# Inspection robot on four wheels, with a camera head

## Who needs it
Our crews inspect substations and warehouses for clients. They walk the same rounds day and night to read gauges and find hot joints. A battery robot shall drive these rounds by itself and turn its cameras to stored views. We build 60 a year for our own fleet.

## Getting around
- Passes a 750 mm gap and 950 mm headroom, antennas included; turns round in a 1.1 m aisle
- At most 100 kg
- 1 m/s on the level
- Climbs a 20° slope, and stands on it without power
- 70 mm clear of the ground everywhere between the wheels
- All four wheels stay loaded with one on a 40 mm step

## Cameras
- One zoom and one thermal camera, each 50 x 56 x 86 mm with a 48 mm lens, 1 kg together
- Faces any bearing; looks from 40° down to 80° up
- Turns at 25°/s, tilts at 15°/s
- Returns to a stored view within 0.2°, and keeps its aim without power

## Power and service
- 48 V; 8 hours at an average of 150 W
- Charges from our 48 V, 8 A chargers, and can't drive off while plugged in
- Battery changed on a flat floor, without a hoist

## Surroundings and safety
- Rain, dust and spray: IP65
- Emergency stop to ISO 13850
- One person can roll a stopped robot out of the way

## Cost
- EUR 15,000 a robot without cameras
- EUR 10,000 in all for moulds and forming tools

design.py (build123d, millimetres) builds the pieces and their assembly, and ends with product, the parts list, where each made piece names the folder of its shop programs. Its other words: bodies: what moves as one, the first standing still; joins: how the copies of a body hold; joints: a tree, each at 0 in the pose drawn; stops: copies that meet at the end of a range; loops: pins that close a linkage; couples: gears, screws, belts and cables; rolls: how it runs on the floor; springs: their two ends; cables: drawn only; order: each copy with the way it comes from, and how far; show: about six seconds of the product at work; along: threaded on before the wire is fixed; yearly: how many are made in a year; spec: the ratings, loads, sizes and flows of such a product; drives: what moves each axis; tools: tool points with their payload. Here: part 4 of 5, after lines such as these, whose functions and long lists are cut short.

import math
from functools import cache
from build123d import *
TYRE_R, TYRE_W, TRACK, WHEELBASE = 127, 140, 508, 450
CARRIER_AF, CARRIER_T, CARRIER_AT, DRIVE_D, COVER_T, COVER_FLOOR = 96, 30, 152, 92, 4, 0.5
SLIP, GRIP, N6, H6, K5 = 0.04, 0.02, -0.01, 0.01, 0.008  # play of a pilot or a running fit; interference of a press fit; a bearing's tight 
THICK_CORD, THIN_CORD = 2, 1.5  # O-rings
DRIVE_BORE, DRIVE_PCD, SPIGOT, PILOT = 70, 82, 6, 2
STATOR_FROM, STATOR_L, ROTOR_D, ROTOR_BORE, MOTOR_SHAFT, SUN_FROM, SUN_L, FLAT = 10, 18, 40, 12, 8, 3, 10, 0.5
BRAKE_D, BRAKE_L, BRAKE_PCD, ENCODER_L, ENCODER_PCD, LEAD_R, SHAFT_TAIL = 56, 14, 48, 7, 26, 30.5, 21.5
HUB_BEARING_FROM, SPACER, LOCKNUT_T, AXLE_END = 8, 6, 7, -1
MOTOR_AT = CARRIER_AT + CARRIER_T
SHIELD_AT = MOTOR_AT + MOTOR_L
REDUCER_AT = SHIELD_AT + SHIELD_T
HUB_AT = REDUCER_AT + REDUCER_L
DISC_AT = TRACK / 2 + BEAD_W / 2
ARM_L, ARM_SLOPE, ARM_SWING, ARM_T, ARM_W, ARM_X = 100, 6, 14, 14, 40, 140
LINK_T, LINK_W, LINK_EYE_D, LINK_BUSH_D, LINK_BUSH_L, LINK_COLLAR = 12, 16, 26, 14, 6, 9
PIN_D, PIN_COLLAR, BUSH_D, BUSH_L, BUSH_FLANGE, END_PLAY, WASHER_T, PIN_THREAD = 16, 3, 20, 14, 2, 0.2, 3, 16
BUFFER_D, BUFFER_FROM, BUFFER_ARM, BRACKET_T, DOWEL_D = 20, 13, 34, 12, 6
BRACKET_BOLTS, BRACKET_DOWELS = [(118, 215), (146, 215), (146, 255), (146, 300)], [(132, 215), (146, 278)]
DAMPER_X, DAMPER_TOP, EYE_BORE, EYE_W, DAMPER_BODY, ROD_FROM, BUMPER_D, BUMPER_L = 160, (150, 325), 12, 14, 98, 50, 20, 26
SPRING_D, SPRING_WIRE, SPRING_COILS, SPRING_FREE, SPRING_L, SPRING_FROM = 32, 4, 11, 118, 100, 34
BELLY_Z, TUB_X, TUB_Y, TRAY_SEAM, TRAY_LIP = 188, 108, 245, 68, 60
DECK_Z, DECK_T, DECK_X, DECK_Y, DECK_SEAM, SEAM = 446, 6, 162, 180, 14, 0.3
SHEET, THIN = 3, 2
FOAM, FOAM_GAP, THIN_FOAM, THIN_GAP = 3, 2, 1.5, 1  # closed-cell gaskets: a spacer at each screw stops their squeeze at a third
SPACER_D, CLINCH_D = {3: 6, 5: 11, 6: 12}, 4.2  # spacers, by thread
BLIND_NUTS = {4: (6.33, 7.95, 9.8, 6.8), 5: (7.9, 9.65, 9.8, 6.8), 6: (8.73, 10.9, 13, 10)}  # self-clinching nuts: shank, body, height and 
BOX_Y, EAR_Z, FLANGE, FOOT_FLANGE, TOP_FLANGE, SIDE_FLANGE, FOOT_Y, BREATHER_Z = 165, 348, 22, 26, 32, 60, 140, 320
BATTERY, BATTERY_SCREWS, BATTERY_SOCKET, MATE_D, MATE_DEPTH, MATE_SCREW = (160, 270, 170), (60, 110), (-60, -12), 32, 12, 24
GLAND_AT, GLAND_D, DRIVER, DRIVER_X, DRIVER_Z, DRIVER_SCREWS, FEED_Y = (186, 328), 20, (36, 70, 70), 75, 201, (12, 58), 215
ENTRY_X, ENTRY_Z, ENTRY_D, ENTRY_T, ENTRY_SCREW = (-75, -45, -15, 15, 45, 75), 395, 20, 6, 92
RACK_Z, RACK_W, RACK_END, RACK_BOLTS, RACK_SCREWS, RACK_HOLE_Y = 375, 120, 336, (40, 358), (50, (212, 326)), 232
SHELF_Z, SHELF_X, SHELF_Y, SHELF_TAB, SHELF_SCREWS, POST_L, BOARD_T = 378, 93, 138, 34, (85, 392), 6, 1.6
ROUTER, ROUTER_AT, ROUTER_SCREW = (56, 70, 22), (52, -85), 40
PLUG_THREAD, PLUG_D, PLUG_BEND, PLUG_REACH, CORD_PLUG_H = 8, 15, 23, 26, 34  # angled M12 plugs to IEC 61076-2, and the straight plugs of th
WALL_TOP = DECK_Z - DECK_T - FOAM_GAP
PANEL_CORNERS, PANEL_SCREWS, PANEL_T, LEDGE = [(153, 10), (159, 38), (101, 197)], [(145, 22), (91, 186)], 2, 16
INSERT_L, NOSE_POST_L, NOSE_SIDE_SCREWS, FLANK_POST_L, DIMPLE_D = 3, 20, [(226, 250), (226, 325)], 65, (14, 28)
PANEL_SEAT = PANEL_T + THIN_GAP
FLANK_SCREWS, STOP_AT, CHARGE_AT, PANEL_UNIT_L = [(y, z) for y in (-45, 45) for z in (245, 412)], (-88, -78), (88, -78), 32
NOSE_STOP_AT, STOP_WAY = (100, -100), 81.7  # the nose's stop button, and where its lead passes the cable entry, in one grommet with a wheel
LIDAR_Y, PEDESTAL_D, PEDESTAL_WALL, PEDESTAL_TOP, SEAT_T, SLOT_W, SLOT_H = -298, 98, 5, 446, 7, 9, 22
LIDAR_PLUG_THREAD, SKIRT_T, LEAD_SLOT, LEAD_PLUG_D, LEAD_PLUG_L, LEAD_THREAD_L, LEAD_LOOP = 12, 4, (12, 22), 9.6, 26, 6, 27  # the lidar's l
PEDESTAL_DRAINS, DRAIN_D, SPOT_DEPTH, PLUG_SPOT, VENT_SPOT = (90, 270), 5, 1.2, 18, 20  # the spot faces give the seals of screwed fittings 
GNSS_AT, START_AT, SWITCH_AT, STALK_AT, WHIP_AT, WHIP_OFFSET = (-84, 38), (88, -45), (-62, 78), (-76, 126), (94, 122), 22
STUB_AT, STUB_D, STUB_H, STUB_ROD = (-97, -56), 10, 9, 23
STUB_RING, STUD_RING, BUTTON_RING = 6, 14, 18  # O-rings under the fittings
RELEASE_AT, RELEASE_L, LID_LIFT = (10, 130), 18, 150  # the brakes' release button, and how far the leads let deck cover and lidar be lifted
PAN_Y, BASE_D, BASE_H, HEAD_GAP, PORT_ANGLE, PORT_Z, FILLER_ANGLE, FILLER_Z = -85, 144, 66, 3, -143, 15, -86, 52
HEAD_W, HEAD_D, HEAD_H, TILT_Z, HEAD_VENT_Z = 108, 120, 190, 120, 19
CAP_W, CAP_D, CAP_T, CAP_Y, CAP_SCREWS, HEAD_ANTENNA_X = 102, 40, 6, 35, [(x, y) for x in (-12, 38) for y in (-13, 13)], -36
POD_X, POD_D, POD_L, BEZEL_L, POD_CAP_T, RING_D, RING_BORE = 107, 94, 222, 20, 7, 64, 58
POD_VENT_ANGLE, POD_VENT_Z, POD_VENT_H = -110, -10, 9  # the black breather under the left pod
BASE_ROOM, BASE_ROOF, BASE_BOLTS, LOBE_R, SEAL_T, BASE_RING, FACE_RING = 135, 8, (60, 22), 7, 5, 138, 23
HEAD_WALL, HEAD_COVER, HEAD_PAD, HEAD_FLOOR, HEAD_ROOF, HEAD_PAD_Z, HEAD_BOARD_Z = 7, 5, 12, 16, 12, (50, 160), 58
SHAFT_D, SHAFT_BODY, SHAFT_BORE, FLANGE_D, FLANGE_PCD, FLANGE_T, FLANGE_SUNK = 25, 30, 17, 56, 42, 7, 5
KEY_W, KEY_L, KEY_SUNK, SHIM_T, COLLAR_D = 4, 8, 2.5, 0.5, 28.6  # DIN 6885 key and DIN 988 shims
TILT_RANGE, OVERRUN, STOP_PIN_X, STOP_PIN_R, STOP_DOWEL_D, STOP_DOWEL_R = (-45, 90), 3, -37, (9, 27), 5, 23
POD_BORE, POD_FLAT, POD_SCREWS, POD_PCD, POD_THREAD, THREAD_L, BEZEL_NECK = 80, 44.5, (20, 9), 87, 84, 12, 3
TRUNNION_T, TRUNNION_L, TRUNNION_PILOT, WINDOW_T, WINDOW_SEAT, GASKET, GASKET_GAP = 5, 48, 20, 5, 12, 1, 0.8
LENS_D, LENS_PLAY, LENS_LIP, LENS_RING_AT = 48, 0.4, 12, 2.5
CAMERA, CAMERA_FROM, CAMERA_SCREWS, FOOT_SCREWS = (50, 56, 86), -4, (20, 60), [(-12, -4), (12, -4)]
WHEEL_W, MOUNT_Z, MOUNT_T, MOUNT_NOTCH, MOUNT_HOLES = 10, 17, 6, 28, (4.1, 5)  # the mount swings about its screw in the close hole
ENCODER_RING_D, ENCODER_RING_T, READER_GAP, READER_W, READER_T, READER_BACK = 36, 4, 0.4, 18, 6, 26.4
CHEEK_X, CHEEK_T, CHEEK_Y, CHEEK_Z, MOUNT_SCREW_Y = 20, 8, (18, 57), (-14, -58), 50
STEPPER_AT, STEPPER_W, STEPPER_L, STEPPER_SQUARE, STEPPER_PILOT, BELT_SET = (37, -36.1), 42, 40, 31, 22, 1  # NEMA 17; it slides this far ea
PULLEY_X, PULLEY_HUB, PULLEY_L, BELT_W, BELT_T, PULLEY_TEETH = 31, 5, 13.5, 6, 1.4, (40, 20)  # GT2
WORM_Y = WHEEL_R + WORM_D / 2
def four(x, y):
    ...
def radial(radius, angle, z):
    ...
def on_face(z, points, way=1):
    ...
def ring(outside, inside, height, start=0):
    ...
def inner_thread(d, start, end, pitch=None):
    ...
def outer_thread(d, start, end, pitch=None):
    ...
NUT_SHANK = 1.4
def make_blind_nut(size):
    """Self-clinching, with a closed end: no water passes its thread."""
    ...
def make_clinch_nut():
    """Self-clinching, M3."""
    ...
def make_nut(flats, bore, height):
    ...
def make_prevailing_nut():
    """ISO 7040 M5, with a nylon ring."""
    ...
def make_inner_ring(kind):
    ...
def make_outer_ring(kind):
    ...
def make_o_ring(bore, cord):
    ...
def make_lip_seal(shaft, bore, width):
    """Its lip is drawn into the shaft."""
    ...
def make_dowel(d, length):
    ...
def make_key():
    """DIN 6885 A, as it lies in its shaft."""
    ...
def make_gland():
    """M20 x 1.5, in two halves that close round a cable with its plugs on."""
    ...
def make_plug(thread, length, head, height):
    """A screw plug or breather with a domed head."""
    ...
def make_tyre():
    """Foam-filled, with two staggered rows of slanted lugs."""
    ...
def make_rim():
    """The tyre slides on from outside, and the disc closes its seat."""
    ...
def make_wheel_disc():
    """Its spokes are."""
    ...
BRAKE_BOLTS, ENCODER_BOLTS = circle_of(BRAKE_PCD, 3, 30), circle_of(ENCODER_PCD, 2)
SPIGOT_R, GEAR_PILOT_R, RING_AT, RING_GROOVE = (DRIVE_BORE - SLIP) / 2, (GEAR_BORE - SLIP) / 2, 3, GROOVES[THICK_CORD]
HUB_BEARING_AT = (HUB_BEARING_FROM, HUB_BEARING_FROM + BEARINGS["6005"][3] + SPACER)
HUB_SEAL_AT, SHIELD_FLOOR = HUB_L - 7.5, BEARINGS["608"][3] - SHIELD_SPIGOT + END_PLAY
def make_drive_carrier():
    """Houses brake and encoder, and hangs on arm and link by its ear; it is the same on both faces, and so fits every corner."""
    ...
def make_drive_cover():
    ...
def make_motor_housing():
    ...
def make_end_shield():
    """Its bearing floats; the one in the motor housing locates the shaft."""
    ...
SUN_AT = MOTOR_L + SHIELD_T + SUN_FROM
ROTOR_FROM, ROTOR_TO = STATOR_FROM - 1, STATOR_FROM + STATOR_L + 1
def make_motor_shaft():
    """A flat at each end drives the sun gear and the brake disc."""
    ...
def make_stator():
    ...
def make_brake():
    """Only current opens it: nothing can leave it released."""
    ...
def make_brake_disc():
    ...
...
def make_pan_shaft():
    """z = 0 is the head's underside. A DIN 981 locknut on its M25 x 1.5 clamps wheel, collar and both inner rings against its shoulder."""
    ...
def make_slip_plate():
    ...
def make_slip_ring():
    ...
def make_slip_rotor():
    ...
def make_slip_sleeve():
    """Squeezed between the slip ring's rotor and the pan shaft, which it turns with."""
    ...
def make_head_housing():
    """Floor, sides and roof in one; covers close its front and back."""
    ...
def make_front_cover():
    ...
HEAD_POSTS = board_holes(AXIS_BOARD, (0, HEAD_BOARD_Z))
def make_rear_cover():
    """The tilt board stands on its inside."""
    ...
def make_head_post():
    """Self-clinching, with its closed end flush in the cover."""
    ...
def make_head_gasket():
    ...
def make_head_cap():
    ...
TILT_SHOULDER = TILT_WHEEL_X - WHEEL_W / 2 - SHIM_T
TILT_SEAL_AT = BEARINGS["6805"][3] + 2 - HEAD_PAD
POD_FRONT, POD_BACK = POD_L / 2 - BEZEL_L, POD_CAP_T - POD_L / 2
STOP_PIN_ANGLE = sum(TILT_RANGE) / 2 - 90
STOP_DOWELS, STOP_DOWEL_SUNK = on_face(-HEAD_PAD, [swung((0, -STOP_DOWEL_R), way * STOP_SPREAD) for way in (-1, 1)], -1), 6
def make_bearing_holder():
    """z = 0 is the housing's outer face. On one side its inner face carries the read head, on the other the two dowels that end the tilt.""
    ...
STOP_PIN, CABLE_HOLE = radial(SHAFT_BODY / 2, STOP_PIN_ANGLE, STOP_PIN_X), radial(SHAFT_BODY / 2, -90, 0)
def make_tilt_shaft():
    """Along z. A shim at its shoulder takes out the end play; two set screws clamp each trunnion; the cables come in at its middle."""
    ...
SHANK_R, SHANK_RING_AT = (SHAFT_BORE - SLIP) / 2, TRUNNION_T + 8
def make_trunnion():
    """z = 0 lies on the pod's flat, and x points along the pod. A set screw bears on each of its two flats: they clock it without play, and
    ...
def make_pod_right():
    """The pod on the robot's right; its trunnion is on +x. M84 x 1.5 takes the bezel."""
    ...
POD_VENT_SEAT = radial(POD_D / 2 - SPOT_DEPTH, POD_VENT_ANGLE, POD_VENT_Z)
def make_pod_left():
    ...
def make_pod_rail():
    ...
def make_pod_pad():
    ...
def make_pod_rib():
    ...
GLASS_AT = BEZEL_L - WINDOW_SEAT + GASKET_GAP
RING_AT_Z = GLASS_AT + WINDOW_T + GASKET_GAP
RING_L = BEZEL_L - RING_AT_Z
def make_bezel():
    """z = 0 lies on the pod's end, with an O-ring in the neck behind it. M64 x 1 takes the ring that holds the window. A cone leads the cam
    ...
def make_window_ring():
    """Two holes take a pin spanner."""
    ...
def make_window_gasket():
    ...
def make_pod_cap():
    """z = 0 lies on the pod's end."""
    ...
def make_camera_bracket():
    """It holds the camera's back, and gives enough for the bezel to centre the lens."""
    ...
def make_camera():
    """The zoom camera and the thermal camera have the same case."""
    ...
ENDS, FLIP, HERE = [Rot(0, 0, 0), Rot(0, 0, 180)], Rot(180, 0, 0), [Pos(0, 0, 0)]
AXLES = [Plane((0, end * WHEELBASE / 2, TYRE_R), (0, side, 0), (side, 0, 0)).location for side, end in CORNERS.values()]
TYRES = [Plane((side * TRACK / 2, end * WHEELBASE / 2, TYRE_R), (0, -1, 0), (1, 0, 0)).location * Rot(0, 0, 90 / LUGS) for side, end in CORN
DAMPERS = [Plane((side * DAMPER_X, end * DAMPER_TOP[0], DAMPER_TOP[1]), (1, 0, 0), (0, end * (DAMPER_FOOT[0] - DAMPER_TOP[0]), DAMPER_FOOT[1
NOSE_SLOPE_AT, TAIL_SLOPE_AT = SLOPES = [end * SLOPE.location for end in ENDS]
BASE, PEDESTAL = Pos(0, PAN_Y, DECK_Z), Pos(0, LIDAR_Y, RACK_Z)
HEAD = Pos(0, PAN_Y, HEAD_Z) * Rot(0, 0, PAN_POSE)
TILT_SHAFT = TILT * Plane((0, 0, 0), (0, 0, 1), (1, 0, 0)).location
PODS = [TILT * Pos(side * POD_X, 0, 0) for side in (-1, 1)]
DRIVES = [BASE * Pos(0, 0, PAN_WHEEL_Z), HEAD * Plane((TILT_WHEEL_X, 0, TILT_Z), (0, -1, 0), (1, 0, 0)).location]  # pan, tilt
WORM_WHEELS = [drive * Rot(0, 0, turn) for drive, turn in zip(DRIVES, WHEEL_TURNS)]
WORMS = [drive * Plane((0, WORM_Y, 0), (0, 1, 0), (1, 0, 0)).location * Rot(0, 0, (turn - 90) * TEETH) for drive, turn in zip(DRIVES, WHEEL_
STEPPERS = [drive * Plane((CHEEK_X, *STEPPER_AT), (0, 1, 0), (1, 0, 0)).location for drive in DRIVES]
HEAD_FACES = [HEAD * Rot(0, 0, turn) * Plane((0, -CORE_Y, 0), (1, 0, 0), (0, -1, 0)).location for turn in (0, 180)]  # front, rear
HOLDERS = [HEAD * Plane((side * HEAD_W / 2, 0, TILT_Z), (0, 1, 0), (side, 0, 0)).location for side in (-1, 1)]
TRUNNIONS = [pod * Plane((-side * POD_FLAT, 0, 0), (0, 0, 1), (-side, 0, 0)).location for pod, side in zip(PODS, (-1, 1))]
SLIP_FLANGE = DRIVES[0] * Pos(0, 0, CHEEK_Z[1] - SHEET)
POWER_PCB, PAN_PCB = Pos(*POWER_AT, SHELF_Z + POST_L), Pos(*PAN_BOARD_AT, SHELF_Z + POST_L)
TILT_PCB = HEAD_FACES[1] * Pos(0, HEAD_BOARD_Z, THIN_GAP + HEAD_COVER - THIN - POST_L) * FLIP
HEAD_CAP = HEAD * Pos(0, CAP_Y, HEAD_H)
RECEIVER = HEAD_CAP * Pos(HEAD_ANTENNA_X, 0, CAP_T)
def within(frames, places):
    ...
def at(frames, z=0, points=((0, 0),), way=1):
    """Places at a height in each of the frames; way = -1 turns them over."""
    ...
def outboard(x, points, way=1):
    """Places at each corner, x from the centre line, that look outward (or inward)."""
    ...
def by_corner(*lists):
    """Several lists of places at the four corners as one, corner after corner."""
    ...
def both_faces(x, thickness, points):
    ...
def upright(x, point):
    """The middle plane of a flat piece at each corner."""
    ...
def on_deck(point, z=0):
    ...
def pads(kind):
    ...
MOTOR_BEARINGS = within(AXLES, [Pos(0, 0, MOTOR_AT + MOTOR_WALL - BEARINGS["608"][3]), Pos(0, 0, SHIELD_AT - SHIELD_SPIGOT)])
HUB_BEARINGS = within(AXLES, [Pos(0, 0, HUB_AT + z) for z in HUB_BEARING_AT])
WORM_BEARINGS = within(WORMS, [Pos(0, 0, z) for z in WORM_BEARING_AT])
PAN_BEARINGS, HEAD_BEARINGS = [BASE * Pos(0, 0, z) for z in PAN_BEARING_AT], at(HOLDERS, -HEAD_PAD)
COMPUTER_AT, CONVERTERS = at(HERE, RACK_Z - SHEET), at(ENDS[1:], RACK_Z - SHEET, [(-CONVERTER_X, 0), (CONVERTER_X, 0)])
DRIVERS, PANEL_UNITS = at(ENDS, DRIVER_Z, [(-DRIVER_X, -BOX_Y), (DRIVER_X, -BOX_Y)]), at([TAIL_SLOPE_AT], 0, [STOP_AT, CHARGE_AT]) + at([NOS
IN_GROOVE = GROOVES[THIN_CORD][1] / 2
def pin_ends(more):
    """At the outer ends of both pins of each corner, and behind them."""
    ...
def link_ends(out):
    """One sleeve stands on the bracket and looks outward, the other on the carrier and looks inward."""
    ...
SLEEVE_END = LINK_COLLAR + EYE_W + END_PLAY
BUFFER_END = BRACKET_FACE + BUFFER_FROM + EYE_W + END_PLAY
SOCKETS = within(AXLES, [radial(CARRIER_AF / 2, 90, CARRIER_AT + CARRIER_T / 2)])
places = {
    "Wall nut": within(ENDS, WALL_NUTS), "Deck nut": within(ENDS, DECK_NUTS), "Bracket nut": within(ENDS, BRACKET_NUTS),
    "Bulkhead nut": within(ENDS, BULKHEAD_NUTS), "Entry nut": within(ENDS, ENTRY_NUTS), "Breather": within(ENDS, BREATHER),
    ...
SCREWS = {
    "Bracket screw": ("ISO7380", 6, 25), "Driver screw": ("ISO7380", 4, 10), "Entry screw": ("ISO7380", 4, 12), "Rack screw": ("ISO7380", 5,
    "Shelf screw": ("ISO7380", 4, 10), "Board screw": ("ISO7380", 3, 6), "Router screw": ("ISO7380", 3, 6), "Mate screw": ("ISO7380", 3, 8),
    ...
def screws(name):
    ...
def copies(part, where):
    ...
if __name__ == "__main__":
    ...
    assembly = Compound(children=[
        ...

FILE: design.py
        *copies(make_head_bridge(), at(HERE, DECK_Z)),  # Head bridge
        *copies(make_deck_cover(), at(HERE, DECK_Z)),  # Deck cover
        *copies(make_seam_strip(), at(HERE, WALL_TOP)),  # Seam strip
        *copies(make_rack(), ENDS),  # Rack
        *copies(make_shelf(), HERE),  # Shelf
        *copies(make_blind_nut(5), places["Wall nut"]),  # Wall nut
        *copies(make_blind_nut(6), places["Deck nut"]),  # Deck nut
        *copies(make_blind_nut(6), places["Bracket nut"]),  # Bracket nut
        *copies(make_blind_nut(5), places["Bulkhead nut"]),  # Bulkhead nut
        *copies(make_blind_nut(6), places["Strip nut"]),  # Strip nut
        *copies(make_blind_nut(4), places["Entry nut"]),  # Entry nut
        *copies(make_blind_nut(4), places["Shelf nut"]),  # Shelf nut
        *copies(make_clinch_nut(), places["Router nut"]),  # Router nut
        *copies(make_clinch_nut(), places["Mate nut"]),  # Mate nut
        *copies(make_plug(10, 4.5, 19, 6), places["Breather"]),  # Breather
        # shell
        *copies(make_nose(), ENDS),  # Nose
        *copies(make_flank(), ENDS),  # Flank
        *copies(make_nose_panel(), [NOSE_SLOPE_AT]),  # Nose panel
        *copies(make_panel_grommet(), at([NOSE_SLOPE_AT], 0, [GROMMET_AT])),  # Panel grommet
        *copies(make_tail_panel(), [TAIL_SLOPE_AT]),  # Tail panel
        *copies(make_panel_gasket(), at(SLOPES, -PANEL_T - (THIN_FOAM + THIN_GAP) / 2)),  # Panel gasket
        *copies(ring(SPACER_D[3], 3.2, THIN_GAP), places["Panel spacer"]),  # Panel spacer
        *copies(ring(4, 3, INSERT_L, -INSERT_L), at(SLOPES, -PANEL_SEAT, PANEL_HOLES)),  # Panel insert
        *copies(make_shell_post(NOSE_POST_L, 10), outboard(TUB_X, NOSE_SIDE_SCREWS)),  # Nose post
        *copies(make_shell_post(FLANK_POST_L, 8), places["Flank post"]),  # Flank post
        *copies(make_prevailing_nut(), outboard(WALL_IN, NOSE_SIDE_SCREWS, -1)),  # Post nut
        # supply and control
        *copies(make_battery(), at(HERE, BELLY_Z + SHEET)),  # Battery
        *copies(make_battery_plug(), at(HERE, SHELF_Z, [BATTERY_SOCKET])),  # Battery plug
        *copies(make_wheel_driver(), DRIVERS),  # Wheel driver
        *copies(make_cord_plug(), within(DRIVERS, DRIVER_SOCKETS)),  # Driver plug
        *copies(make_cable_entry(), within(ENDS[1:], [Plane((0, -BOX_Y, ENTRY_Z), (1, 0, 0), (0, -1, 0)).location])),  # Cable entry
        *copies(make_cable_entry(STOP_WAY), within(ENDS[:1], [Plane((0, -BOX_Y, ENTRY_Z), (1, 0, 0), (0, -1, 0)).location])),  # Nose cable entry
        *copies(make_gland(), outboard(TUB_X, [GLAND_AT])),  # Gland
        *copies(make_nut(26, GLAND_D, 5), outboard(WALL_IN, [GLAND_AT], -1)),  # Gland nut
        *copies(make_computer(), COMPUTER_AT),  # Computer
        *copies(make_converter(), CONVERTERS),  # Converter
        *copies(make_angled_plug(), places["Unit plug"]),  # Unit plug
        *copies(make_router(), at(HERE, SHELF_Z, [ROUTER_AT])),  # Router
        *copies(make_power_board(), [POWER_PCB]),  # Power board
        *copies(make_axis_board(), [PAN_PCB, TILT_PCB]),  # Axis board
        *copies(ring(CLINCH_D, 3, THIN + POST_L), at(HERE, SHELF_Z - THIN, SHELF_POSTS)),  # Shelf post
        *copies(make_head_post(), at(HEAD_FACES[1:], THIN_GAP + HEAD_COVER, HEAD_POSTS, -1)),  # Head post
        *copies(make_main_switch(), on_deck(SWITCH_AT)),  # Main switch
        *copies(make_stop_button(), PANEL_UNITS[::2]),  # Stop button
        *copies(make_charge_socket(), PANEL_UNITS[1:2]),  # Charge socket
        *copies(make_angled_plug(), places["Panel plug"]),  # Panel plug
        *copies(make_o_ring(FACE_RING, THIN_CORD), at(on_deck(SWITCH_AT) + PANEL_UNITS, IN_GROOVE)),  # Switch O-ring
        *copies(make_nut(27, 22, 5), at(HERE, DECK_Z - DECK_T, [SWITCH_AT], -1) + at([TAIL_SLOPE_AT], -PANEL_T, [STOP_AT, CHARGE_AT], -1) + at([NOSE_SLOPE_AT], -PANEL_T, [NOSE_STOP_AT], -1)),  # Panel nut
        *copies(make_start_button(), on_deck(START_AT)),  # Start button
        *copies(make_start_knob(), on_deck(START_AT)),  # Start knob
        *copies(make_release_button(), on_deck(RELEASE_AT)),  # Release button
        *copies(make_o_ring(BUTTON_RING, THIN_CORD), at(HERE, DECK_Z + IN_GROOVE, [START_AT, RELEASE_AT])),  # Button O-ring
        *copies(make_stub_antenna(), on_deck(STUB_AT)),  # Stub antenna
        *copies(make_o_ring(STUB_RING, THIN_CORD), on_deck(STUB_AT, IN_GROOVE)),  # Stub O-ring
        *copies(make_gnss_base(), on_deck(GNSS_AT)),  # GNSS base
        *copies(make_gnss_cap(), on_deck(GNSS_AT)),  # GNSS cap
        *copies(make_stalk_antenna(), on_deck(STALK_AT)),  # Stalk antenna
        *copies(make_whip_foot(), on_deck(WHIP_AT)),  # Whip foot
        *copies(make_whip(), on_deck((WHIP_AT[0] + WHIP_OFFSET, WHIP_AT[1]))),  # Whip
        *copies(make_nut(15, 12, 4), at(HERE, DECK_Z - DECK_T, [GNSS_AT, STALK_AT, WHIP_AT], -1)),  # Antenna nut
        *copies(make_o_ring(STUD_RING, THIN_CORD), at(HERE, DECK_Z + IN_GROOVE, [GNSS_AT, STALK_AT, WHIP_AT]) + at([RECEIVER], IN_GROOVE)),  # Stud O-ring
        # lidar
        *copies(make_pedestal(), [PEDESTAL]),  # Pedestal
        *copies(make_lidar_seat(), at([PEDESTAL], PEDESTAL_H)),  # Lidar seat
        *copies(make_lidar(), at([PEDESTAL], PEDESTAL_H + SEAT_T)),  # Lidar
        *copies(make_lead_plug(), within(at([PEDESTAL], PEDESTAL_H + SEAT_T), LEAD_SOCKET)),  # Lead plug
        *copies(make_lidar_plug(), [PEDESTAL * Plane(PLUG_SEAT.position, (0, -1, 0), (-1, 0, 0)).location]),  # Lidar plug
        *copies(make_plug(10, 3.5, 19, 6 + SPOT_DEPTH), [PEDESTAL * VENT_SEAT]),  # Pedestal vent
        # suspension
        *copies(make_arm_bracket(), within(ENDS, [Plane.YZ.offset(TUB_X).location])),  # Arm bracket
        *copies(make_dowel(DOWEL_D, 20), outboard(BRACKET_FACE, BRACKET_DOWELS, -1)),  # Bracket dowel
        *copies(make_pivot_pin(), by_corner(outboard(BRACKET_FACE, [PIVOT]), outboard(ARM_FACES[1], [ARM_END]))),  # Pivot pin
        *copies(make_swing_arm(), within(upright(ARM_X, PIVOT), [Rot(0, 0, -ARM_SLOPE)])),  # Swing arm
        *copies(make_pivot_bush(), by_corner(*both_faces(ARM_X, CARRIER_T, [PIVOT]), *both_faces(CARRIER_AT + CARRIER_T / 2, CARRIER_T, [ARM_END]))),  # Pivot bush
        *copies(make_pivot_washer(), by_corner(*pin_ends(0))),  # Pivot washer
        *copies(make_reaction_link(), within(upright(LINK_X, LINK_PIVOT), [Rot(0, 0, -ARM_SLOPE)])),  # Reaction link
        *copies(make_link_bush(), by_corner(*both_faces(LINK_X, LINK_T, [LINK_PIVOT, LINK_END]))),  # Link bush
        *copies(make_link_sleeve(), link_ends(0)),  # Link sleeve
        *copies(ring(16, 8.4, 1.6), link_ends(SLEEVE_END)),  # Link washer
        *copies(make_buffer_post(), outboard(BRACKET_FACE, [BUFFER_AT])),  # Buffer post
        *copies(ring(BUFFER_D, EYE_BORE, EYE_W), outboard(BRACKET_FACE + BUFFER_FROM, [BUFFER_AT])),  # Buffer
        *copies(ring(16, 8.4, 1.6), outboard(BUFFER_END, [BUFFER_AT])),  # Buffer washer
        *copies(make_damper_post(), outboard(BRACKET_FACE, [DAMPER_TOP])),  # Damper post
        *copies(make_damper_sleeve(), outboard(ARM_FACES[1], [DAMPER_FOOT])),  # Damper sleeve
        *copies(ring(16, 8.4, 1.6), outboard(DAMPER_X + EYE_W / 2 + END_PLAY, [DAMPER_TOP, DAMPER_FOOT])),  # Damper washer
        *copies(make_damper_body(), DAMPERS),  # Damper body
        *copies(make_damper_rod(), DAMPERS),  # Damper rod
        *copies(make_spring(), at(DAMPERS, SPRING_FROM)),  # Spring
        *copies(make_bumper(), at(DAMPERS, BUMPER_AT)),  # Bumper
        # wheel drives
        *copies(make_drive_carrier(), upright(CARRIER_AT + CARRIER_T / 2, (WHEELBASE / 2, TYRE_R))),  # Drive carrier
        *copies(make_drive_cover(), at(AXLES, CARRIER_AT)),  # Drive cover
        *copies(make_o_ring(66, THICK_CORD), within(AXLES, [Pos(0, 0, CARRIER_AT + RING_AT), Pos(0, 0, MOTOR_AT - RING_AT)])),  # Drive O-ring
        *copies(make_motor_socket(), SOCKETS),  # Motor socket
        *copies(make_cord_plug(), SOCKETS),  # Motor plug
        *copies(make_motor_housing(), at(AXLES, MOTOR_AT)),  # Motor housing
        *copies(make_stator(), at(AXLES, MOTOR_AT)),  # Stator
        *copies(ring(ROTOR_D, ROTOR_BORE, ROTOR_TO - ROTOR_FROM), at(AXLES, MOTOR_AT + ROTOR_FROM)),  # Rotor
        *copies(make_motor_shaft(), at(AXLES, MOTOR_AT)),  # Motor shaft
        *copies(make_inner_ring("608"), MOTOR_BEARINGS),  # Motor bearing inner
        *copies(make_outer_ring("608"), MOTOR_BEARINGS),  # Motor bearing outer
        *copies(make_brake(), at(AXLES, MOTOR_AT - SPIGOT)),  # Brake
        *copies(make_brake_disc(), at(AXLES, MOTOR_AT - SPIGOT)),  # Brake disc
        *copies(make_motor_encoder(), at(AXLES, MOTOR_AT - SPIGOT - BRAKE_L)),  # Motor encoder
        *copies(ring(6, 0, 2.5), at(AXLES, MOTOR_AT - SHAFT_TAIL - 2.5)),  # Encoder magnet
        *copies(make_end_shield(), at(AXLES, SHIELD_AT)),  # End shield
        *copies(make_ring_gear(), at(AXLES, REDUCER_AT)),  # Ring gear
        *copies(make_sun_gear(), at(AXLES, MOTOR_AT + SUN_AT)),  # Sun gear
        *copies(make_first_carrier(), at(AXLES, REDUCER_AT)),  # First carrier
        *copies(make_planet_carrier(), at(AXLES, REDUCER_AT)),  # Planet carrier
        *copies(make_hub_housing(), at(AXLES, HUB_AT)),  # Hub housing
        *copies(make_inner_ring("6005"), HUB_BEARINGS),  # Hub bearing inner
        *copies(make_outer_ring("6005"), HUB_BEARINGS),  # Hub bearing outer
        *copies(make_bearing_spacer(), at(AXLES, HUB_AT + HUB_BEARING_AT[1] - SPACER) + at([BASE], PAN_BEARING_AT[1] - SPACER)),  # Bearing spacer
        *copies(make_lip_seal(32, 47, 7), at(AXLES, HUB_AT + HUB_SEAL_AT)),  # Hub seal
        *copies(make_axle(), at(AXLES, HUB_AT)),  # Axle
        *copies(make_locknut(), at(AXLES, HUB_AT + HUB_BEARING_FROM - LOCKNUT_T) + at([BASE], PAN_NUT_AT)),  # Locknut
        *copies(make_rim(), at(AXLES, TRACK / 2)),  # Rim
        *copies(make_wheel_disc(), at(AXLES, DISC_AT)),  # Wheel disc
        *copies(make_tyre(), TYRES),  # Tyre
        # worm drives of pan and tilt
        *copies(make_worm_mount(), DRIVES),  # Worm mount
        *copies(make_worm(), WORMS),  # Worm
        *copies(make_worm_wheel(), WORM_WHEELS),  # Worm wheel
        *copies(make_key(), WORM_WHEELS),  # Key
        *copies(make_wheel_collar(), WORM_WHEELS),  # Wheel collar
        *copies(make_inner_ring("698"), WORM_BEARINGS),  # Worm bearing inner
        *copies(make_outer_ring("698"), WORM_BEARINGS),  # Worm bearing outer
        *copies(ring(6, 3.1, SHIM_T), within(DRIVES, on_side(CHEEK_OUT, RETAINER_BOLTS))),  # Worm shim
        *copies(make_retainer(), within(DRIVES, [Plane((CHEEK_OUT + SHIM_T, WORM_Y, 0), (0, 1, 1), (1, 0, 0)).location])),  # Retainer
        *copies(make_stepper(), STEPPERS),  # Stepper
        *copies(make_stepper_rotor(), STEPPERS),  # Stepper rotor
        *copies(make_pulley(PULLEY_TEETH[0], 8), at(WORMS, PULLEY_X)),  # Worm pulley
        *copies(make_pulley(PULLEY_TEETH[1], 5), at(STEPPERS, PULLEY_X - CHEEK_X)),  # Motor pulley
        *copies(make_belt(), within(DRIVES, [Plane((PULLEY_X + BELT_AT, 0, 0), (0, 1, 0), (1, 0, 0)).location])),  # Belt
        *copies(ring(ENCODER_RING_D, COLLAR_D + 0.1, ENCODER_RING_T), at(WORM_WHEELS, RING_SEAT)),  # Encoder ring
        *copies(make_read_head(), at(DRIVES, MOUNT_Z)),  # Read head
        # head
        *copies(make_pan_base(), [BASE]),  # Pan base
        *copies(make_o_ring(BASE_RING, THIN_CORD), at([BASE], IN_GROOVE)),  # Base O-ring
        *copies(make_plug(10, 3, 16, 3 + SPOT_DEPTH), [BASE * PORT_SEAT]),  # Port plug
        *copies(make_lip_seal(SHAFT_BODY, 42, SEAL_T), at([BASE], BASE_H - SEAL_T)),  # Pan seal
        *copies(make_inner_ring("71905"), PAN_BEARINGS),  # Pan bearing inner
        *copies(make_outer_ring("71905"), PAN_BEARINGS),  # Pan bearing outer
        *copies(make_inner_ring("6805"), HEAD_BEARINGS),  # Head bearing inner
        *copies(make_outer_ring("6805"), HEAD_BEARINGS),  # Head bearing outer
        *copies(make_pan_shaft(), [HEAD]),  # Pan shaft
        *copies(make_o_ring(FACE_RING, THIN_CORD), at([HEAD], FLANGE_SUNK + IN_GROOVE) + at(TRUNNIONS, -IN_GROOVE)),  # Flange O-ring
        *copies(make_slip_plate(), at([SLIP_FLANGE], SHEET)),  # Slip plate
        *copies(make_slip_ring(), [SLIP_FLANGE]),  # Slip ring
        *copies(make_slip_rotor(), [SLIP_FLANGE]),  # Slip rotor
        *copies(make_slip_sleeve(), [SLIP_FLANGE]),  # Slip sleeve
        *copies(make_head_housing(), [HEAD]),  # Head housing
        *copies(make_head_gasket(), at(HEAD_FACES, (THIN_GAP - THIN_FOAM) / 2)),  # Head gasket
        *copies(ring(SPACER_D[3], 3.2, THIN_GAP), places["Head spacer"]),  # Head spacer
        *copies(make_front_cover(), at(HEAD_FACES[:1], THIN_GAP)),  # Front cover
        *copies(make_rear_cover(), at(HEAD_FACES[1:], THIN_GAP)),  # Rear cover
        *copies(make_plug(6, 4, 11, 2.5), at(HEAD_FACES[:1], THIN_GAP + HEAD_COVER, [(0, HEAD_VENT_Z)])),  # Head vent
        *copies(make_head_cap(), [HEAD_CAP]),  # Head cap
        *copies(make_receiver(), [RECEIVER]),  # Receiver
        *copies(make_receiver_whip(), [RECEIVER]),  # Receiver whip
        *copies(make_whip_ball(), [RECEIVER]),  # Whip ball
        *copies(make_bearing_holder(), HOLDERS),  # Bearing holder
        *copies(make_o_ring(52, THICK_CORD), at(HOLDERS, -RING_AT)),  # Holder O-ring
        *copies(make_lip_seal(25, 37, 5), at(HOLDERS, TILT_SEAL_AT)),  # Tilt seal
        *copies(make_tilt_shaft(), [TILT_SHAFT]),  # Tilt shaft
        *copies(make_grommet(14, 11.5, 5), [TILT_SHAFT * CABLE_HOLE]),  # Shaft grommet
        *copies(ring(35, SHAFT_D + SLIP, SHIM_T), at([TILT_SHAFT], TILT_SHOULDER)),  # Tilt shim
        *copies(make_dowel(DOWEL_D, STOP_PIN_R[1] - STOP_PIN_R[0]), [TILT_SHAFT * radial(STOP_PIN_R[0], STOP_PIN_ANGLE, STOP_PIN_X)]),  # Stop pin
        *copies(make_dowel(STOP_DOWEL_D, 14), at(within(HOLDERS[:1], STOP_DOWELS), -STOP_DOWEL_SUNK)),  # Stop dowel
        # pods
        *copies(make_trunnion(), TRUNNIONS),  # Trunnion
        *copies(make_o_ring(14, THIN_CORD), at(TRUNNIONS, SHANK_RING_AT)),  # Shank O-ring
        *copies(make_pod_right(), PODS[:1]),  # Pod right
        *copies(make_pod_left(), PODS[1:]),  # Pod left
        *copies(make_plug(10, 4.5, 19, POD_VENT_H), [PODS[1] * POD_VENT_SEAT]),  # Pod vent
        *copies(make_pod_rail(), pads("rail")),  # Pod rail
        *copies(make_pod_pad(), pads("pad")),  # Pod pad
        *copies(make_pod_rib(), pads("rib")),  # Pod rib
        *copies(make_bezel(), at(PODS, POD_FRONT)),  # Bezel
        *copies(make_o_ring(81, THICK_CORD), at(PODS, POD_FRONT - BEZEL_NECK / 2)),  # Bezel O-ring

        *copies(make_o_ring(LENS_D, THICK_CORD), at(PODS, POD_FRONT + LENS_RING_AT)),  # Lens O-ring
        *copies(ring(62, 0, WINDOW_T), at(PODS, POD_FRONT + GLASS_AT)),  # Window
        *copies(make_window_gasket(), within(PODS, [Pos(0, 0, POD_FRONT + z - (GASKET + GASKET_GAP) / 2) for z in (GLASS_AT, RING_AT_Z)])),  # Window gasket
        *copies(make_window_ring(), at(PODS, POD_FRONT + RING_AT_Z)),  # Window ring
        *copies(make_pod_cap(), at(PODS, POD_BACK)),  # Pod cap
        *copies(make_o_ring(76, THICK_CORD), at(PODS, POD_BACK + RING_AT)),  # Pod O-ring
        *copies(make_camera_bracket(), PODS),  # Camera bracket
        *copies(make_camera(), PODS[:1]),  # Zoom camera
        *copies(make_camera(), PODS[1:]),  # Thermal camera
        # screws
        *screws("Bracket screw"),  # Bracket screw
        *screws("Driver screw"),  # Driver screw
        *screws("Entry screw"),  # Entry screw
        *screws("Rack screw"),  # Rack screw
        *screws("Unit screw"),  # Unit screw
        *screws("Shelf screw"),  # Shelf screw
        *screws("Board screw"),  # Board screw
        *screws("Router screw"),  # Router screw
        *screws("Mate screw"),  # Mate screw
        *screws("Battery screw"),  # Battery screw
        *screws("Belly screw"),  # Belly screw
        *screws("Nose screw"),  # Nose screw
        *screws("Flank screw"),  # Flank screw
        *screws("Panel screw"),  # Panel screw
        *screws("Deck screw"),  # Deck screw
        *screws("Pedestal screw"),  # Pedestal screw
        *screws("Lidar screw"),  # Lidar screw
        *screws("Seat screw"),  # Seat screw
        *screws("Pivot screw"),  # Pivot screw
        *screws("Pin screw"),  # Pin screw
        *screws("Buffer screw"),  # Buffer screw
        *screws("Damper top screw"),  # Damper top screw
        *screws("Damper foot screw"),  # Damper foot screw
        *screws("Link screw"),  # Link screw
        *screws("Cover screw"),  # Cover screw
        *screws("Case screw"),  # Case screw
        *screws("Brake screw"),  # Brake screw
        *screws("Encoder screw"),  # Encoder screw
        *screws("Rim screw"),  # Rim screw
        *screws("Wheel screw"),  # Wheel screw
        *screws("Base screw"),  # Base screw
        *screws("Pan mount screw"),  # Pan mount screw
        *screws("Tilt mount screw"),  # Tilt mount screw
        *screws("Retainer screw"),  # Retainer screw
        *screws("Stepper screw"),  # Stepper screw
        *screws("Read head screw"),  # Read head screw
        *screws("Worm pulley screw"),  # Worm pulley screw
        *screws("Motor pulley screw"),  # Motor pulley screw
        *screws("Tilt set screw"),  # Tilt set screw
        *screws("Slip plate screw"),  # Slip plate screw
        *screws("Slip ring screw"),  # Slip ring screw
        *screws("Flange screw"),  # Flange screw
        *screws("Holder screw"),  # Holder screw
        *screws("Head cover screw"),  # Head cover screw
        *screws("Head cap screw"),  # Head cap screw
        *screws("Earth screw"),  # Earth screw
        *screws("Trunnion screw"),  # Trunnion screw
        *screws("Rail screw"),  # Rail screw
        *screws("Pad screw"),  # Pad screw
        *screws("Pod cap screw"),  # Pod cap screw
        *screws("Foot screw"),  # Foot screw
        *screws("Camera screw"),  # Camera screw
    ])


# ---------------------------------------------------------------- pieces
def made(name, material, finish, **more):
    return {name: {"folder": name.lower().replace(" ", "_"), "material": material, "finish": finish, **more}}


def bought(names, what, finish, material=None, grams=None, **more):
    """One standard part or unit; several names are the parts of one unit, each with its own finish and mass."""
    names, finishes, masses = ([value] if not isinstance(value, list) else value for value in (names, finish, grams))
    return {name: {"bought": what, "finish": finishes[min(k, len(finishes) - 1)], **({"material": material} if material else {}), **({"grams": masses[k]} if grams else {}), **(more if k == 0 else {})}
            for k, name in enumerate(names)}


def tapped(where, size, depth):
    return [inner_thread(size, place.position, (place * Pos(0, 0, -depth)).position) for place in where]


def male(d, length, pitch):
    return [outer_thread(d, (0, 0, 0), (0, 0, -length), pitch)]


def female(d, length, pitch):
    return [inner_thread(d, (0, 0, 0), (0, 0, length), pitch)]


ALUMINIUM, SHEET_ALUMINIUM, STEEL, STAINLESS, RUBBER, SPONGE = "aluminium 6061-T6", "aluminium 5052-H32", "mild steel S235", "stainless steel 303", "rubber EPDM", "foam"  # closed-cell EPDM
BRIGHT, BLACK, WHITE, ZINC, GLOSS = "aluminium", "black anodised", "#f2f2f0 paint", "zinc steel", "#0c0c0d paint"
COIL_OVER = f"coil-over oil damper 205 x 36 with rubber bump stop and spring 10.8 N/mm, wire {SPRING_WIRE}, {SPRING_COILS} coils, free length {SPRING_FREE}"
POD_THREADS = [inner_thread(POD_THREAD, (0, 0, POD_FRONT - BEZEL_NECK), (0, 0, POD_FRONT - THREAD_L), 1.5)]
BLIND_NUT_SIZES = {"Wall nut": 5, "Deck nut": 6, "Bracket nut": 6, "Bulkhead nut": 5, "Strip nut": 6, "Entry nut": 4, "Shelf nut": 4}
SCREW_FINISHES = {**dict.fromkeys(("Panel screw", "Nose screw", "Flank screw", "Pod cap screw"), "blackened steel"), "Head cover screw": WHITE}  # under it, all screws are stainless


def couplings(where):
    """The threads that the straight plugs' coupling nuts go on."""
    return [outer_thread(14, (place * Pos(0, 0, 4)).position, (place * Pos(0, 0, 12)).position, 1) for place in where]


def m12(where):
    return [{**thread, "pitch": 1} for thread in tapped(where, 12, PLUG_THREAD + 1)]


pieces = {
    **made("Side wall", STEEL, ZINC), **made("Bulkhead", STEEL, ZINC), **made("Belly tray", STEEL, ZINC), **made("Seam strip", STEEL, ZINC), **made("Rack", STEEL, ZINC), **made("Shelf", STEEL, ZINC),
    **made("Belly gasket", SPONGE, "black rubber"), **made("Deck gasket", SPONGE, "black rubber"), **made("Panel gasket", SPONGE, "black rubber"),
    **made("Head bridge", SHEET_ALUMINIUM, BRIGHT), **made("Deck cover", SHEET_ALUMINIUM, BRIGHT),
    **made("Nose", "ASA", GLOSS), **made("Flank", "ASA", GLOSS), **made("Nose panel", SHEET_ALUMINIUM, "#e6e6e6 paint"), **made("Tail panel", SHEET_ALUMINIUM, "#e6e6e6 paint"),
    **made("Power board", "FR4", "green plastic"), **made("Axis board", "FR4", "green plastic"),
    **made("Pedestal", ALUMINIUM, BRIGHT), **made("Lidar seat", ALUMINIUM, "#3a3a3c paint"),
    **made("Arm bracket", ALUMINIUM, BLACK), **made("Swing arm", ALUMINIUM, BLACK), **made("Reaction link", ALUMINIUM, BLACK),
    **made("Pivot pin", "stainless steel 420", "stainless steel"), **made("Pivot washer", STAINLESS, "stainless steel"),
    **made("Buffer post", STAINLESS, "stainless steel"), **made("Damper post", STAINLESS, "stainless steel"), **made("Damper sleeve", STAINLESS, "stainless steel"), **made("Link sleeve", STAINLESS, "stainless steel"),
    **made("Drive carrier", ALUMINIUM, BRIGHT), **made("Drive cover", ALUMINIUM, BRIGHT), **made("Motor housing", ALUMINIUM, BLACK), **made("End shield", ALUMINIUM, BLACK),
    **made("Hub housing", ALUMINIUM, BLACK), **made("Motor shaft", "steel C45", "steel"), **made("Axle", STAINLESS, "stainless steel"), **made("Bearing spacer", STAINLESS, "stainless steel"),
    **made("Rim", ALUMINIUM, "#8c8c8e paint", inside="#161616 paint"), **made("Wheel disc", ALUMINIUM, "#8c8c8e paint"),
    **made("Worm mount", ALUMINIUM, BRIGHT), **made("Worm", "alloy steel 42CrMo4", "steel"), **made("Wheel collar", STAINLESS, "stainless steel"), **made("Retainer", STEEL, ZINC),
    **made("Pan base", ALUMINIUM, BRIGHT), **made("Pan shaft", STAINLESS, "stainless steel", threads=[outer_thread(SHAFT_D, (0, 0, PAN_THREAD[0]), (0, 0, PAN_THREAD[1]), 1.5)]), **made("Slip plate", STEEL, ZINC),
    **made("Head housing", ALUMINIUM, WHITE), **made("Front cover", SHEET_ALUMINIUM, WHITE), **made("Rear cover", SHEET_ALUMINIUM, WHITE), **made("Head cap", SHEET_ALUMINIUM, WHITE),
    **made("Head gasket", SPONGE, "white plastic"), **made("Bearing holder", ALUMINIUM, BRIGHT), **made("Tilt shaft", STAINLESS, "stainless steel"),
    **made("Trunnion", STAINLESS, "stainless steel"), **made("Pod right", ALUMINIUM, BRIGHT, threads=POD_THREADS), **made("Pod left", ALUMINIUM, BRIGHT, threads=POD_THREADS),
    **made("Pod rail", SHEET_ALUMINIUM, BRIGHT), **made("Pod pad", SHEET_ALUMINIUM, BRIGHT), **made("Pod rib", SHEET_ALUMINIUM, BRIGHT), **made("Pod cap", ALUMINIUM, BLACK),
    **made("Bezel", ALUMINIUM, BLACK, threads=[outer_thread(POD_THREAD, (0, 0, -BEZEL_NECK), (0, 0, -THREAD_L), 1.5), inner_thread(RING_D, (0, 0, BEZEL_L), (0, 0, RING_AT_Z - 1), 1)]),
    **made("Window ring", ALUMINIUM, BRIGHT, threads=[outer_thread(RING_D, (0, 0, 0), (0, 0, RING_L), 1)]),
    **made("Window gasket", "silicone", "black rubber"), **made("Camera bracket", SHEET_ALUMINIUM, BLACK),

    **bought("Tyre", "foam-filled lugged tyre 254 x 140 for a 172 mm rim", "#464648 plastic", "rubber NR", 2400),
    **bought(["Stator", "Rotor"], "frameless brushless motor 70 x 18, 48 V 260 W 3000 rpm, 0.83 N m, 1.7 N m peak", ["copper", "steel"], "steel", [360, 160]),
    **bought(["Ring gear", "Sun gear", "First carrier", "Planet carrier"], "two-stage planetary reducer kit 30:1, 92 mm, 50 N m, nickel-plated ring, hexagon output stub", ["nickel", "steel"], "steel", [640, 8, 240, 250]),
    **bought(["Brake", "Brake disc"], "spring-applied brake 56 mm, 0.6 N m, 48 V 6 W", ["blackened steel", "steel"], "steel", [200, 15], threads=tapped(on_face(-BRAKE_L, ENCODER_BOLTS, -1), 3, 7)),
    **bought("Motor encoder", "magnetic kit encoder 34 mm, 4096 counts, 5 V", "black plastic", "PA6-GF30", 10), **bought("Encoder magnet", "MAGNET 6x2.5", "nickel"),
    **bought("Motor socket", "hybrid panel socket M16 x 1.5, keyed, 12 poles, 15 A, IP67", "chrome", "brass", 22, threads=male(16, 7, 1.5) + couplings(HERE)),
    **{name: {"bought": "hybrid cable plug, keyed, 12 poles, 15 A, IP67", "finish": "black plastic", "material": "PA6-GF30", "grams": 20, "threads": [inner_thread(14, (0, 0, 4), (0, 0, 12), 1)]}
       for name in ("Motor plug", "Driver plug")},
    **{name: {"bought": "angled M12 plug, keyed (T-coded, 63 V 12 A, on power leads), moulded onto its cable, IP67", "finish": "black plastic", "material": "TPU", "grams": 14, "threads": male(12, PLUG_THREAD, 1)} for name in ("Unit plug", "Panel plug")},
    **bought(["Motor bearing inner", "Motor bearing outer"], "BEARING 608", "steel"), **bought(["Hub bearing inner", "Hub bearing outer"], "BEARING 6005", "steel"),
    **bought(["Worm bearing inner", "Worm bearing outer"], "BEARING 698", "steel"), **bought(["Head bearing inner", "Head bearing outer"], "BEARING 6805", "steel"),
    **bought(["Pan bearing inner", "Pan bearing outer"], "angular-contact ball bearing 71905 AC, 25 x 42 x 9", "steel", "steel", [15, 27]),
    **bought("Worm wheel", "throated worm wheel, module 1, 50 teeth, for a right-hand worm of 14 mm, bore 25 with keyway", "bronze", "phosphor bronze", 130),
    **bought("Key", "parallel key DIN 6885 A 4 x 4 x 8", "steel", "steel", 0.9), **bought("Stop pin", "ISO2338 6x18", "steel"), **bought("Stop dowel", "ISO2338 5x14", "steel"),
    **bought("Worm shim", "shim ring DIN 988 3 x 6, 0.1 to 1 thick as measured", "steel", "steel", 0.1), **bought("Tilt shim", "shim ring DIN 988 25 x 35, 0.1 to 1 thick as measured", "steel", "steel", 1.8),
    **bought("Locknut", "locknut DIN 981 KM5, M25 x 1.5", "steel", "steel", 25, threads=female(25, LOCKNUT_T, 1.5)),
    **bought("Hub seal", "radial lip seal 32 x 47 x 7", "black rubber", "rubber NBR", 12), **bought("Pan seal", "radial lip seal 30 x 42 x 5", "black rubber", "rubber NBR", 6),
    **bought("Tilt seal", "radial lip seal 25 x 37 x 5", "black rubber", "rubber NBR", 5),
    **bought("Drive O-ring", "ORING 66x2", "black rubber", "rubber NBR"), **bought("Pod O-ring", "ORING 76x2", "black rubber", RUBBER), **bought("Bezel O-ring", "ORING 81x2", "black rubber", RUBBER),
    **bought("Holder O-ring", "ORING 52x2", "black rubber", "rubber NBR"), **bought("Base O-ring", f"ORING {BASE_RING}x1.5", "black rubber", RUBBER),
    **bought("Flange O-ring", f"ORING {FACE_RING}x1.5", "black rubber", RUBBER), **bought("Shank O-ring", "ORING 14x1.5", "black rubber", RUBBER), **bought("Lens O-ring", f"ORING {LENS_D}x2", "black rubber", RUBBER),
    **{name: {"bought": f"ORING {bore}x1.5", "finish": "black rubber", "material": RUBBER}
       for name, bore in (("Switch O-ring", FACE_RING), ("Button O-ring", BUTTON_RING), ("Stud O-ring", STUD_RING), ("Stub O-ring", STUB_RING))},
    **bought(["Damper body", "Damper rod", "Spring"], COIL_OVER, ["black paint", "chrome", "black paint"], "steel", [150, 90, 110]),
    **bought("Bumper", COIL_OVER, "black rubber", "rubber NR", 8), **bought("Link bush", "flanged polymer bush 12 x 14 x 6", "dark grey plastic", "PA6", 0.6),
    **bought("Pivot bush", "flanged sintered bronze bush 16 x 20 x 16", "bronze", "sintered bronze", 15), **bought("Buffer", "rubber buffer ring 20 x 12 x 14, 80 Shore A", "black rubber", "rubber NR", 3),
    **bought("Damper washer", "ISO7089 M8", "stainless steel"), **bought("Buffer washer", "ISO7089 M8", "stainless steel"), **bought("Link washer", "ISO7089 M8", "stainless steel"),
    **bought("Bracket dowel", "ISO2338 6x20", "stainless steel"),
    **bought("Battery", "lithium iron phosphate battery 48 V 30 Ah, 60 A, with protection board, thermistor, CAN and blind-mate socket", "#23406e plastic", "ABS", 13000, threads=tapped(on_face(0, four(*BATTERY_SCREWS), -1), 6, 12)),
    **bought("Battery plug", "floating blind-mate battery plug 60 A with CAN contacts", "black plastic", "PA6-GF30", 45),
    **bought("Wheel driver", "brushless servo driver 48 V 8 A, 16 A peak, with CAN, 48 V enable, encoder input, brake output and 48 V brake-release input, IP65", BLACK, "aluminium", 380,
             threads=tapped(on_end(0, [(0, z) for z in DRIVER_SCREWS], 1), 4, 9) + couplings(DRIVER_SOCKETS)),
    **bought("Computer", "fanless computer 12 V 25 W with inertial unit, CAN, RS-485 and Ethernet, IP65", BLACK, "aluminium", 950, threads=tapped(on_face(0, COMPUTER_BOLTS), 4, 9) + m12(COMPUTER_SOCKETS)),
    **bought("Converter", "potted DC-DC converter 48 V in, 120 W, set to 24 V or 12 V, T-coded M12 socket, IP67", BRIGHT, "aluminium", 380, threads=tapped(on_face(0, [(0, -y) for y in RACK_SCREWS[1]]), 4, 9) + m12([CONVERTER_SOCKET])),
    **bought("Router", "5.8 GHz radio and GNSS router with PoE switch, 12 V 8 W", "dark grey paint", "aluminium", 160),
    **bought("Cable entry", "six-way split cable entry plate with slit grommets, gasket and strain relief, IP65", "grey plastic", "PA6", 45),
    **bought("Nose cable entry", "six-way split cable entry plate with slit grommets, one of them for two leads, gasket and strain relief, IP65", "grey plastic", "PA6", 45),
    **bought("Gland", "split cable gland M20 x 1.5 for a 7 mm cable, IP67", "black plastic", "PA6", 14, threads=male(GLAND_D, 9, 1.5)),
    **bought("Gland nut", "gland locknut M20 x 1.5", "black plastic", "PA6", 2, threads=female(GLAND_D, 5, 1.5)),
    **bought("Shaft grommet", "slit push-in grommet for a 14 mm hole, bore 11.5", "black rubber", RUBBER, 0.4),
    **bought("Panel grommet", "slit push-in grommet for an 8 mm hole", "grey plastic", RUBBER, 0.2),
    **bought("Seam seal right", "polyurethane seam sealant", "grey plastic", "TPU", 8), **bought("Seam seal left", "polyurethane seam sealant", "grey plastic", "TPU", 8),
    **{name: {"bought": f"hexagon spacer M5 x {length}, male and female", "finish": "stainless steel", "material": "stainless steel", "grams": grams,
              "threads": [*male(5, stud, 0.8), inner_thread(5, (0, 0, length), (0, 0, length - 10))]} for name, length, stud, grams in (("Nose post", NOSE_POST_L, 10, 8), ("Flank post", FLANK_POST_L, 8, 27))},
    **bought("Post nut", "ISO7040 M5", "stainless steel"), **bought("Router nut", "CLINCH M3", "stainless steel"), **bought("Mate nut", "CLINCH M3", "stainless steel"),
    **{name: {"bought": f"blind self-clinching nut M{size}", "finish": "stainless steel", "material": "stainless steel", "grams": size - 1,
              "threads": [inner_thread(size, (0, 0, -NUT_SHANK), (0, 0, BLIND_NUTS[size][3] - NUT_SHANK))]} for name, size in BLIND_NUT_SIZES.items()},
    **bought("Belly spacer", "spacer ring 5.3 x 11 x 2", "stainless steel", "stainless steel", 1.1), **bought("Deck spacer", "spacer ring 6.4 x 12 x 2", "stainless steel", "stainless steel", 1.3),
    **bought("Panel spacer", "spacer ring 3.2 x 6 x 1", "stainless steel", "stainless steel", 0.2), **bought("Head spacer", "spacer ring 3.2 x 6 x 1", "stainless steel", "stainless steel", 0.2),
    **bought("Breather", "membrane breather M10 x 1", "#2c2c2e plastic", "PA6", 3, threads=male(10, 4.5, 1)),
    **bought("Drain plug", "push-in drain grommet for an 8 mm hole", "black rubber", RUBBER, 1),
    **bought("Main switch", "battery disconnect switch 60 V 63 A, 22 mm, IP67", "black plastic", "PA6-GF30", 90, threads=male(22, 20, 1)),
    **bought("Stop button", "emergency stop button 22 mm, two break contacts, 60 V 2 A, potted, with M12 socket, IP67 front and rear", "#c0281e plastic", "PA6-GF30", 70, threads=male(22, 20, 1) + m12([PANEL_SOCKET])),
    **bought("Charge socket", "charging socket 22 mm with cap, 60 V 15 A, pilot contact that makes last, potted, with T-coded M12 socket, IP67 front and rear", "black plastic", "PA6-GF30", 30, threads=male(22, 20, 1) + m12([PANEL_SOCKET])),
    **bought("Panel nut", "panel nut M22 x 1", "black plastic", "PA6-GF30", 3, threads=female(22, 5, 1)), **bought("Antenna nut", "panel nut M12 x 1", "nickel", "brass", 2.5, threads=female(12, 4, 1)),
    **bought(["Start button", "Start knob"], "mushroom start button 16 mm, 60 V 1 A, IP65", ["white plastic", "black plastic"], "PA6", [20, 6], threads=male(16, 16, 1)),
    **bought("Release button", "spring-return push button 16 mm, changeover contact, 60 V 2 A, IP67", "black plastic", "PA6", 12, threads=male(16, 16, 1)),
    **bought(["GNSS base", "GNSS cap"], "GNSS puck antenna with M12 stud, IP67", ["black plastic", "chrome"], "ABS", [35, 10], threads=male(12, STUD_L, 1)),
    **bought("Stalk antenna", "flexible 5.8 GHz stalk antenna with M12 stud, IP67", "black rubber", "PVC", 30, threads=male(12, STUD_L, 1)),
    **bought(["Whip foot", "Whip"], "stainless whip antenna on a moulded foot with M12 stud, IP67", ["black plastic", "stainless steel"], "stainless steel", [35, 16], threads=male(12, STUD_L, 1)),
    **bought("Stub antenna", "folding 2.4 GHz stub antenna with M5 stud, IP67", "black plastic", "ABS", 4, threads=male(5, STUD_L, 0.8)),
    **bought(["Receiver", "Receiver whip", "Whip ball"], "remote-control receiver 24 V 0.5 W with whip antenna and RS-485, IP67", ["#ececea plastic", "stainless steel", "black plastic"], "ASA", [30, 4, 1], threads=male(12, CAP_T, 1)),
    **bought("Lidar", "32-line lidar, 30 m, PoE 10 W, IP67", "#2c2c2e plastic", "PC", 600, threads=[*tapped(on_face(0, LIDAR_BOLTS, -1), 4, 9), *female(8, LEAD_THREAD_L + 1, 1)]),
    **bought("Lidar plug", "angled Ethernet bulkhead connector M12 x 1, keyed, potted on its inner lead, IP67", "chrome", "brass", 25, threads=male(LIDAR_PLUG_THREAD, 3.5, 1)),
    **bought("Lead plug", "straight M8 Ethernet plug, keyed, moulded onto its cable, IP67", "black plastic", "TPU", 6, threads=male(8, LEAD_THREAD_L, 1)),
    **bought("Pedestal vent", "membrane breather M10 x 1", "#2c2c2e plastic", "PA6", 3, threads=male(10, 3.5, 1)), **bought("Port plug", "sealing screw plug M10 x 1", "black plastic", "PA6", 2, threads=male(10, 3, 1)),
    **bought("Head vent", "membrane breather M6", "white plastic", "PA6", 1, threads=male(6, 4, 1)), **bought("Pod vent", "membrane breather M10 x 1", "black plastic", "PA6", 3, threads=male(10, 4.5, 1)),
    **bought(["Stepper", "Stepper rotor"], "NEMA 17 stepper motor 42 x 40, 1.5 A, 0.4 N m", ["blackened steel", "steel"], "steel", [220, 60], threads=tapped(on_face(0, four(STEPPER_SQUARE / 2, STEPPER_SQUARE / 2)), 3, 5)),
    **bought("Worm pulley", "GT2 timing pulley, 40 teeth, bore 8", BRIGHT, "aluminium", 12, threads=tapped([radial(PULLEY_HUB_R, 0, PULLEY_HUB / 2)], 3, 3.5)),
    **bought("Motor pulley", "GT2 timing pulley, 20 teeth, bore 5", BRIGHT, "aluminium", 5, threads=tapped([radial(PULLEY_HUB_R, 0, PULLEY_HUB / 2)], 3, 5)),
    **bought("Belt", "GT2 timing belt 134 x 6", "black rubber", "rubber CR", 2),
    **bought("Encoder ring", "magnet ring 36 x 28.7 x 4 for an absolute encoder", "dark grey plastic", "ferrite", 8), **bought("Read head", "absolute magnetic encoder read head, 14 bit, 5 V, SPI", "black plastic", "PBT-GF30", 2),
    **bought(["Slip ring", "Slip rotor"], "capsule slip ring 22 mm, 24 ways of 2 A, with two Ethernet channels", ["black plastic", "brass"], "PA6-GF30", [35, 10]),
    **bought("Slip sleeve", "silicone drive sleeve 9.6 x 17.6 x 8", "black rubber", "silicone", 1.6),
    **bought("Zoom camera", "1080p block camera, 30x zoom, PoE 6 W", "#13203f plastic", "aluminium", 300, threads=tapped(on_end(-CAMERA[1] / 2, [(0, z) for z in CAMERA_SCREWS]), 4, 8)),
    **bought("Thermal camera", "thermal camera 384 x 288, 25 Hz, PoE 4 W", "#13203f plastic", "aluminium", 280, threads=tapped(on_end(-CAMERA[1] / 2, [(0, z) for z in CAMERA_SCREWS]), 4, 8)),
    **bought("Window", "multispectral zinc sulphide window 62 x 5, coated for visible light and long-wave infrared", "clear", "glass", 60),
    **bought("Panel insert", f"INSERT M3x{INSERT_L}", "brass"), **bought("Shelf post", f"STANDOFF M3x{THIN + POST_L}", "stainless steel"),
    **bought("Head post", f"blind self-clinching standoff M3 x {THIN + POST_L}", "stainless steel", "stainless steel", 0.5, threads=[inner_thread(3, (0, 0, THIN + POST_L), (0, 0, THIN))]),
    **{name: {"bought": f"{kind} M{size}x{length}", "material": "stainless steel", "finish": SCREW_FINISHES.get(name, "stainless steel")} for name, (kind, size, length) in SCREWS.items()},
}


# ---------------------------------------------------------------- bodies, joins and joints
def nth(k, *kinds):
    """The copies that belong to corner, axis or pod k. A kind is a name, or (name, copies for each)."""
    kinds = [(kind, 1) if isinstance(kind, str) else kind for kind in kinds]
    return [f"{name}-{k * each + i + 1}" for name, each in kinds for i in range(each)]


def every(*names):
    return [f"{name}-{i + 1}" for name in names for i in range(len(places[name]))]


def way(place, sign=1):
    return [round(sign * v, 6) for v in place.z_axis.direction]


def spot(place, *point):
    return [round(v, 3) for v in (place * Pos(*(point or (0, 0, 0)))).position]


def hinge(name, on, moves, place, **more):
    return {"name": name, "type": "hinge", "on": on, "moves": moves, "at": spot(place), "axis": way(place), **more}


bodies, joins, joints, stops, loops, couples, springs, drives, sealed = {"frame": []}, [], [], [], [], [], [], [], []
SIDES = {1: 1, -1: 2}  # which wall and which bracket stands on each side
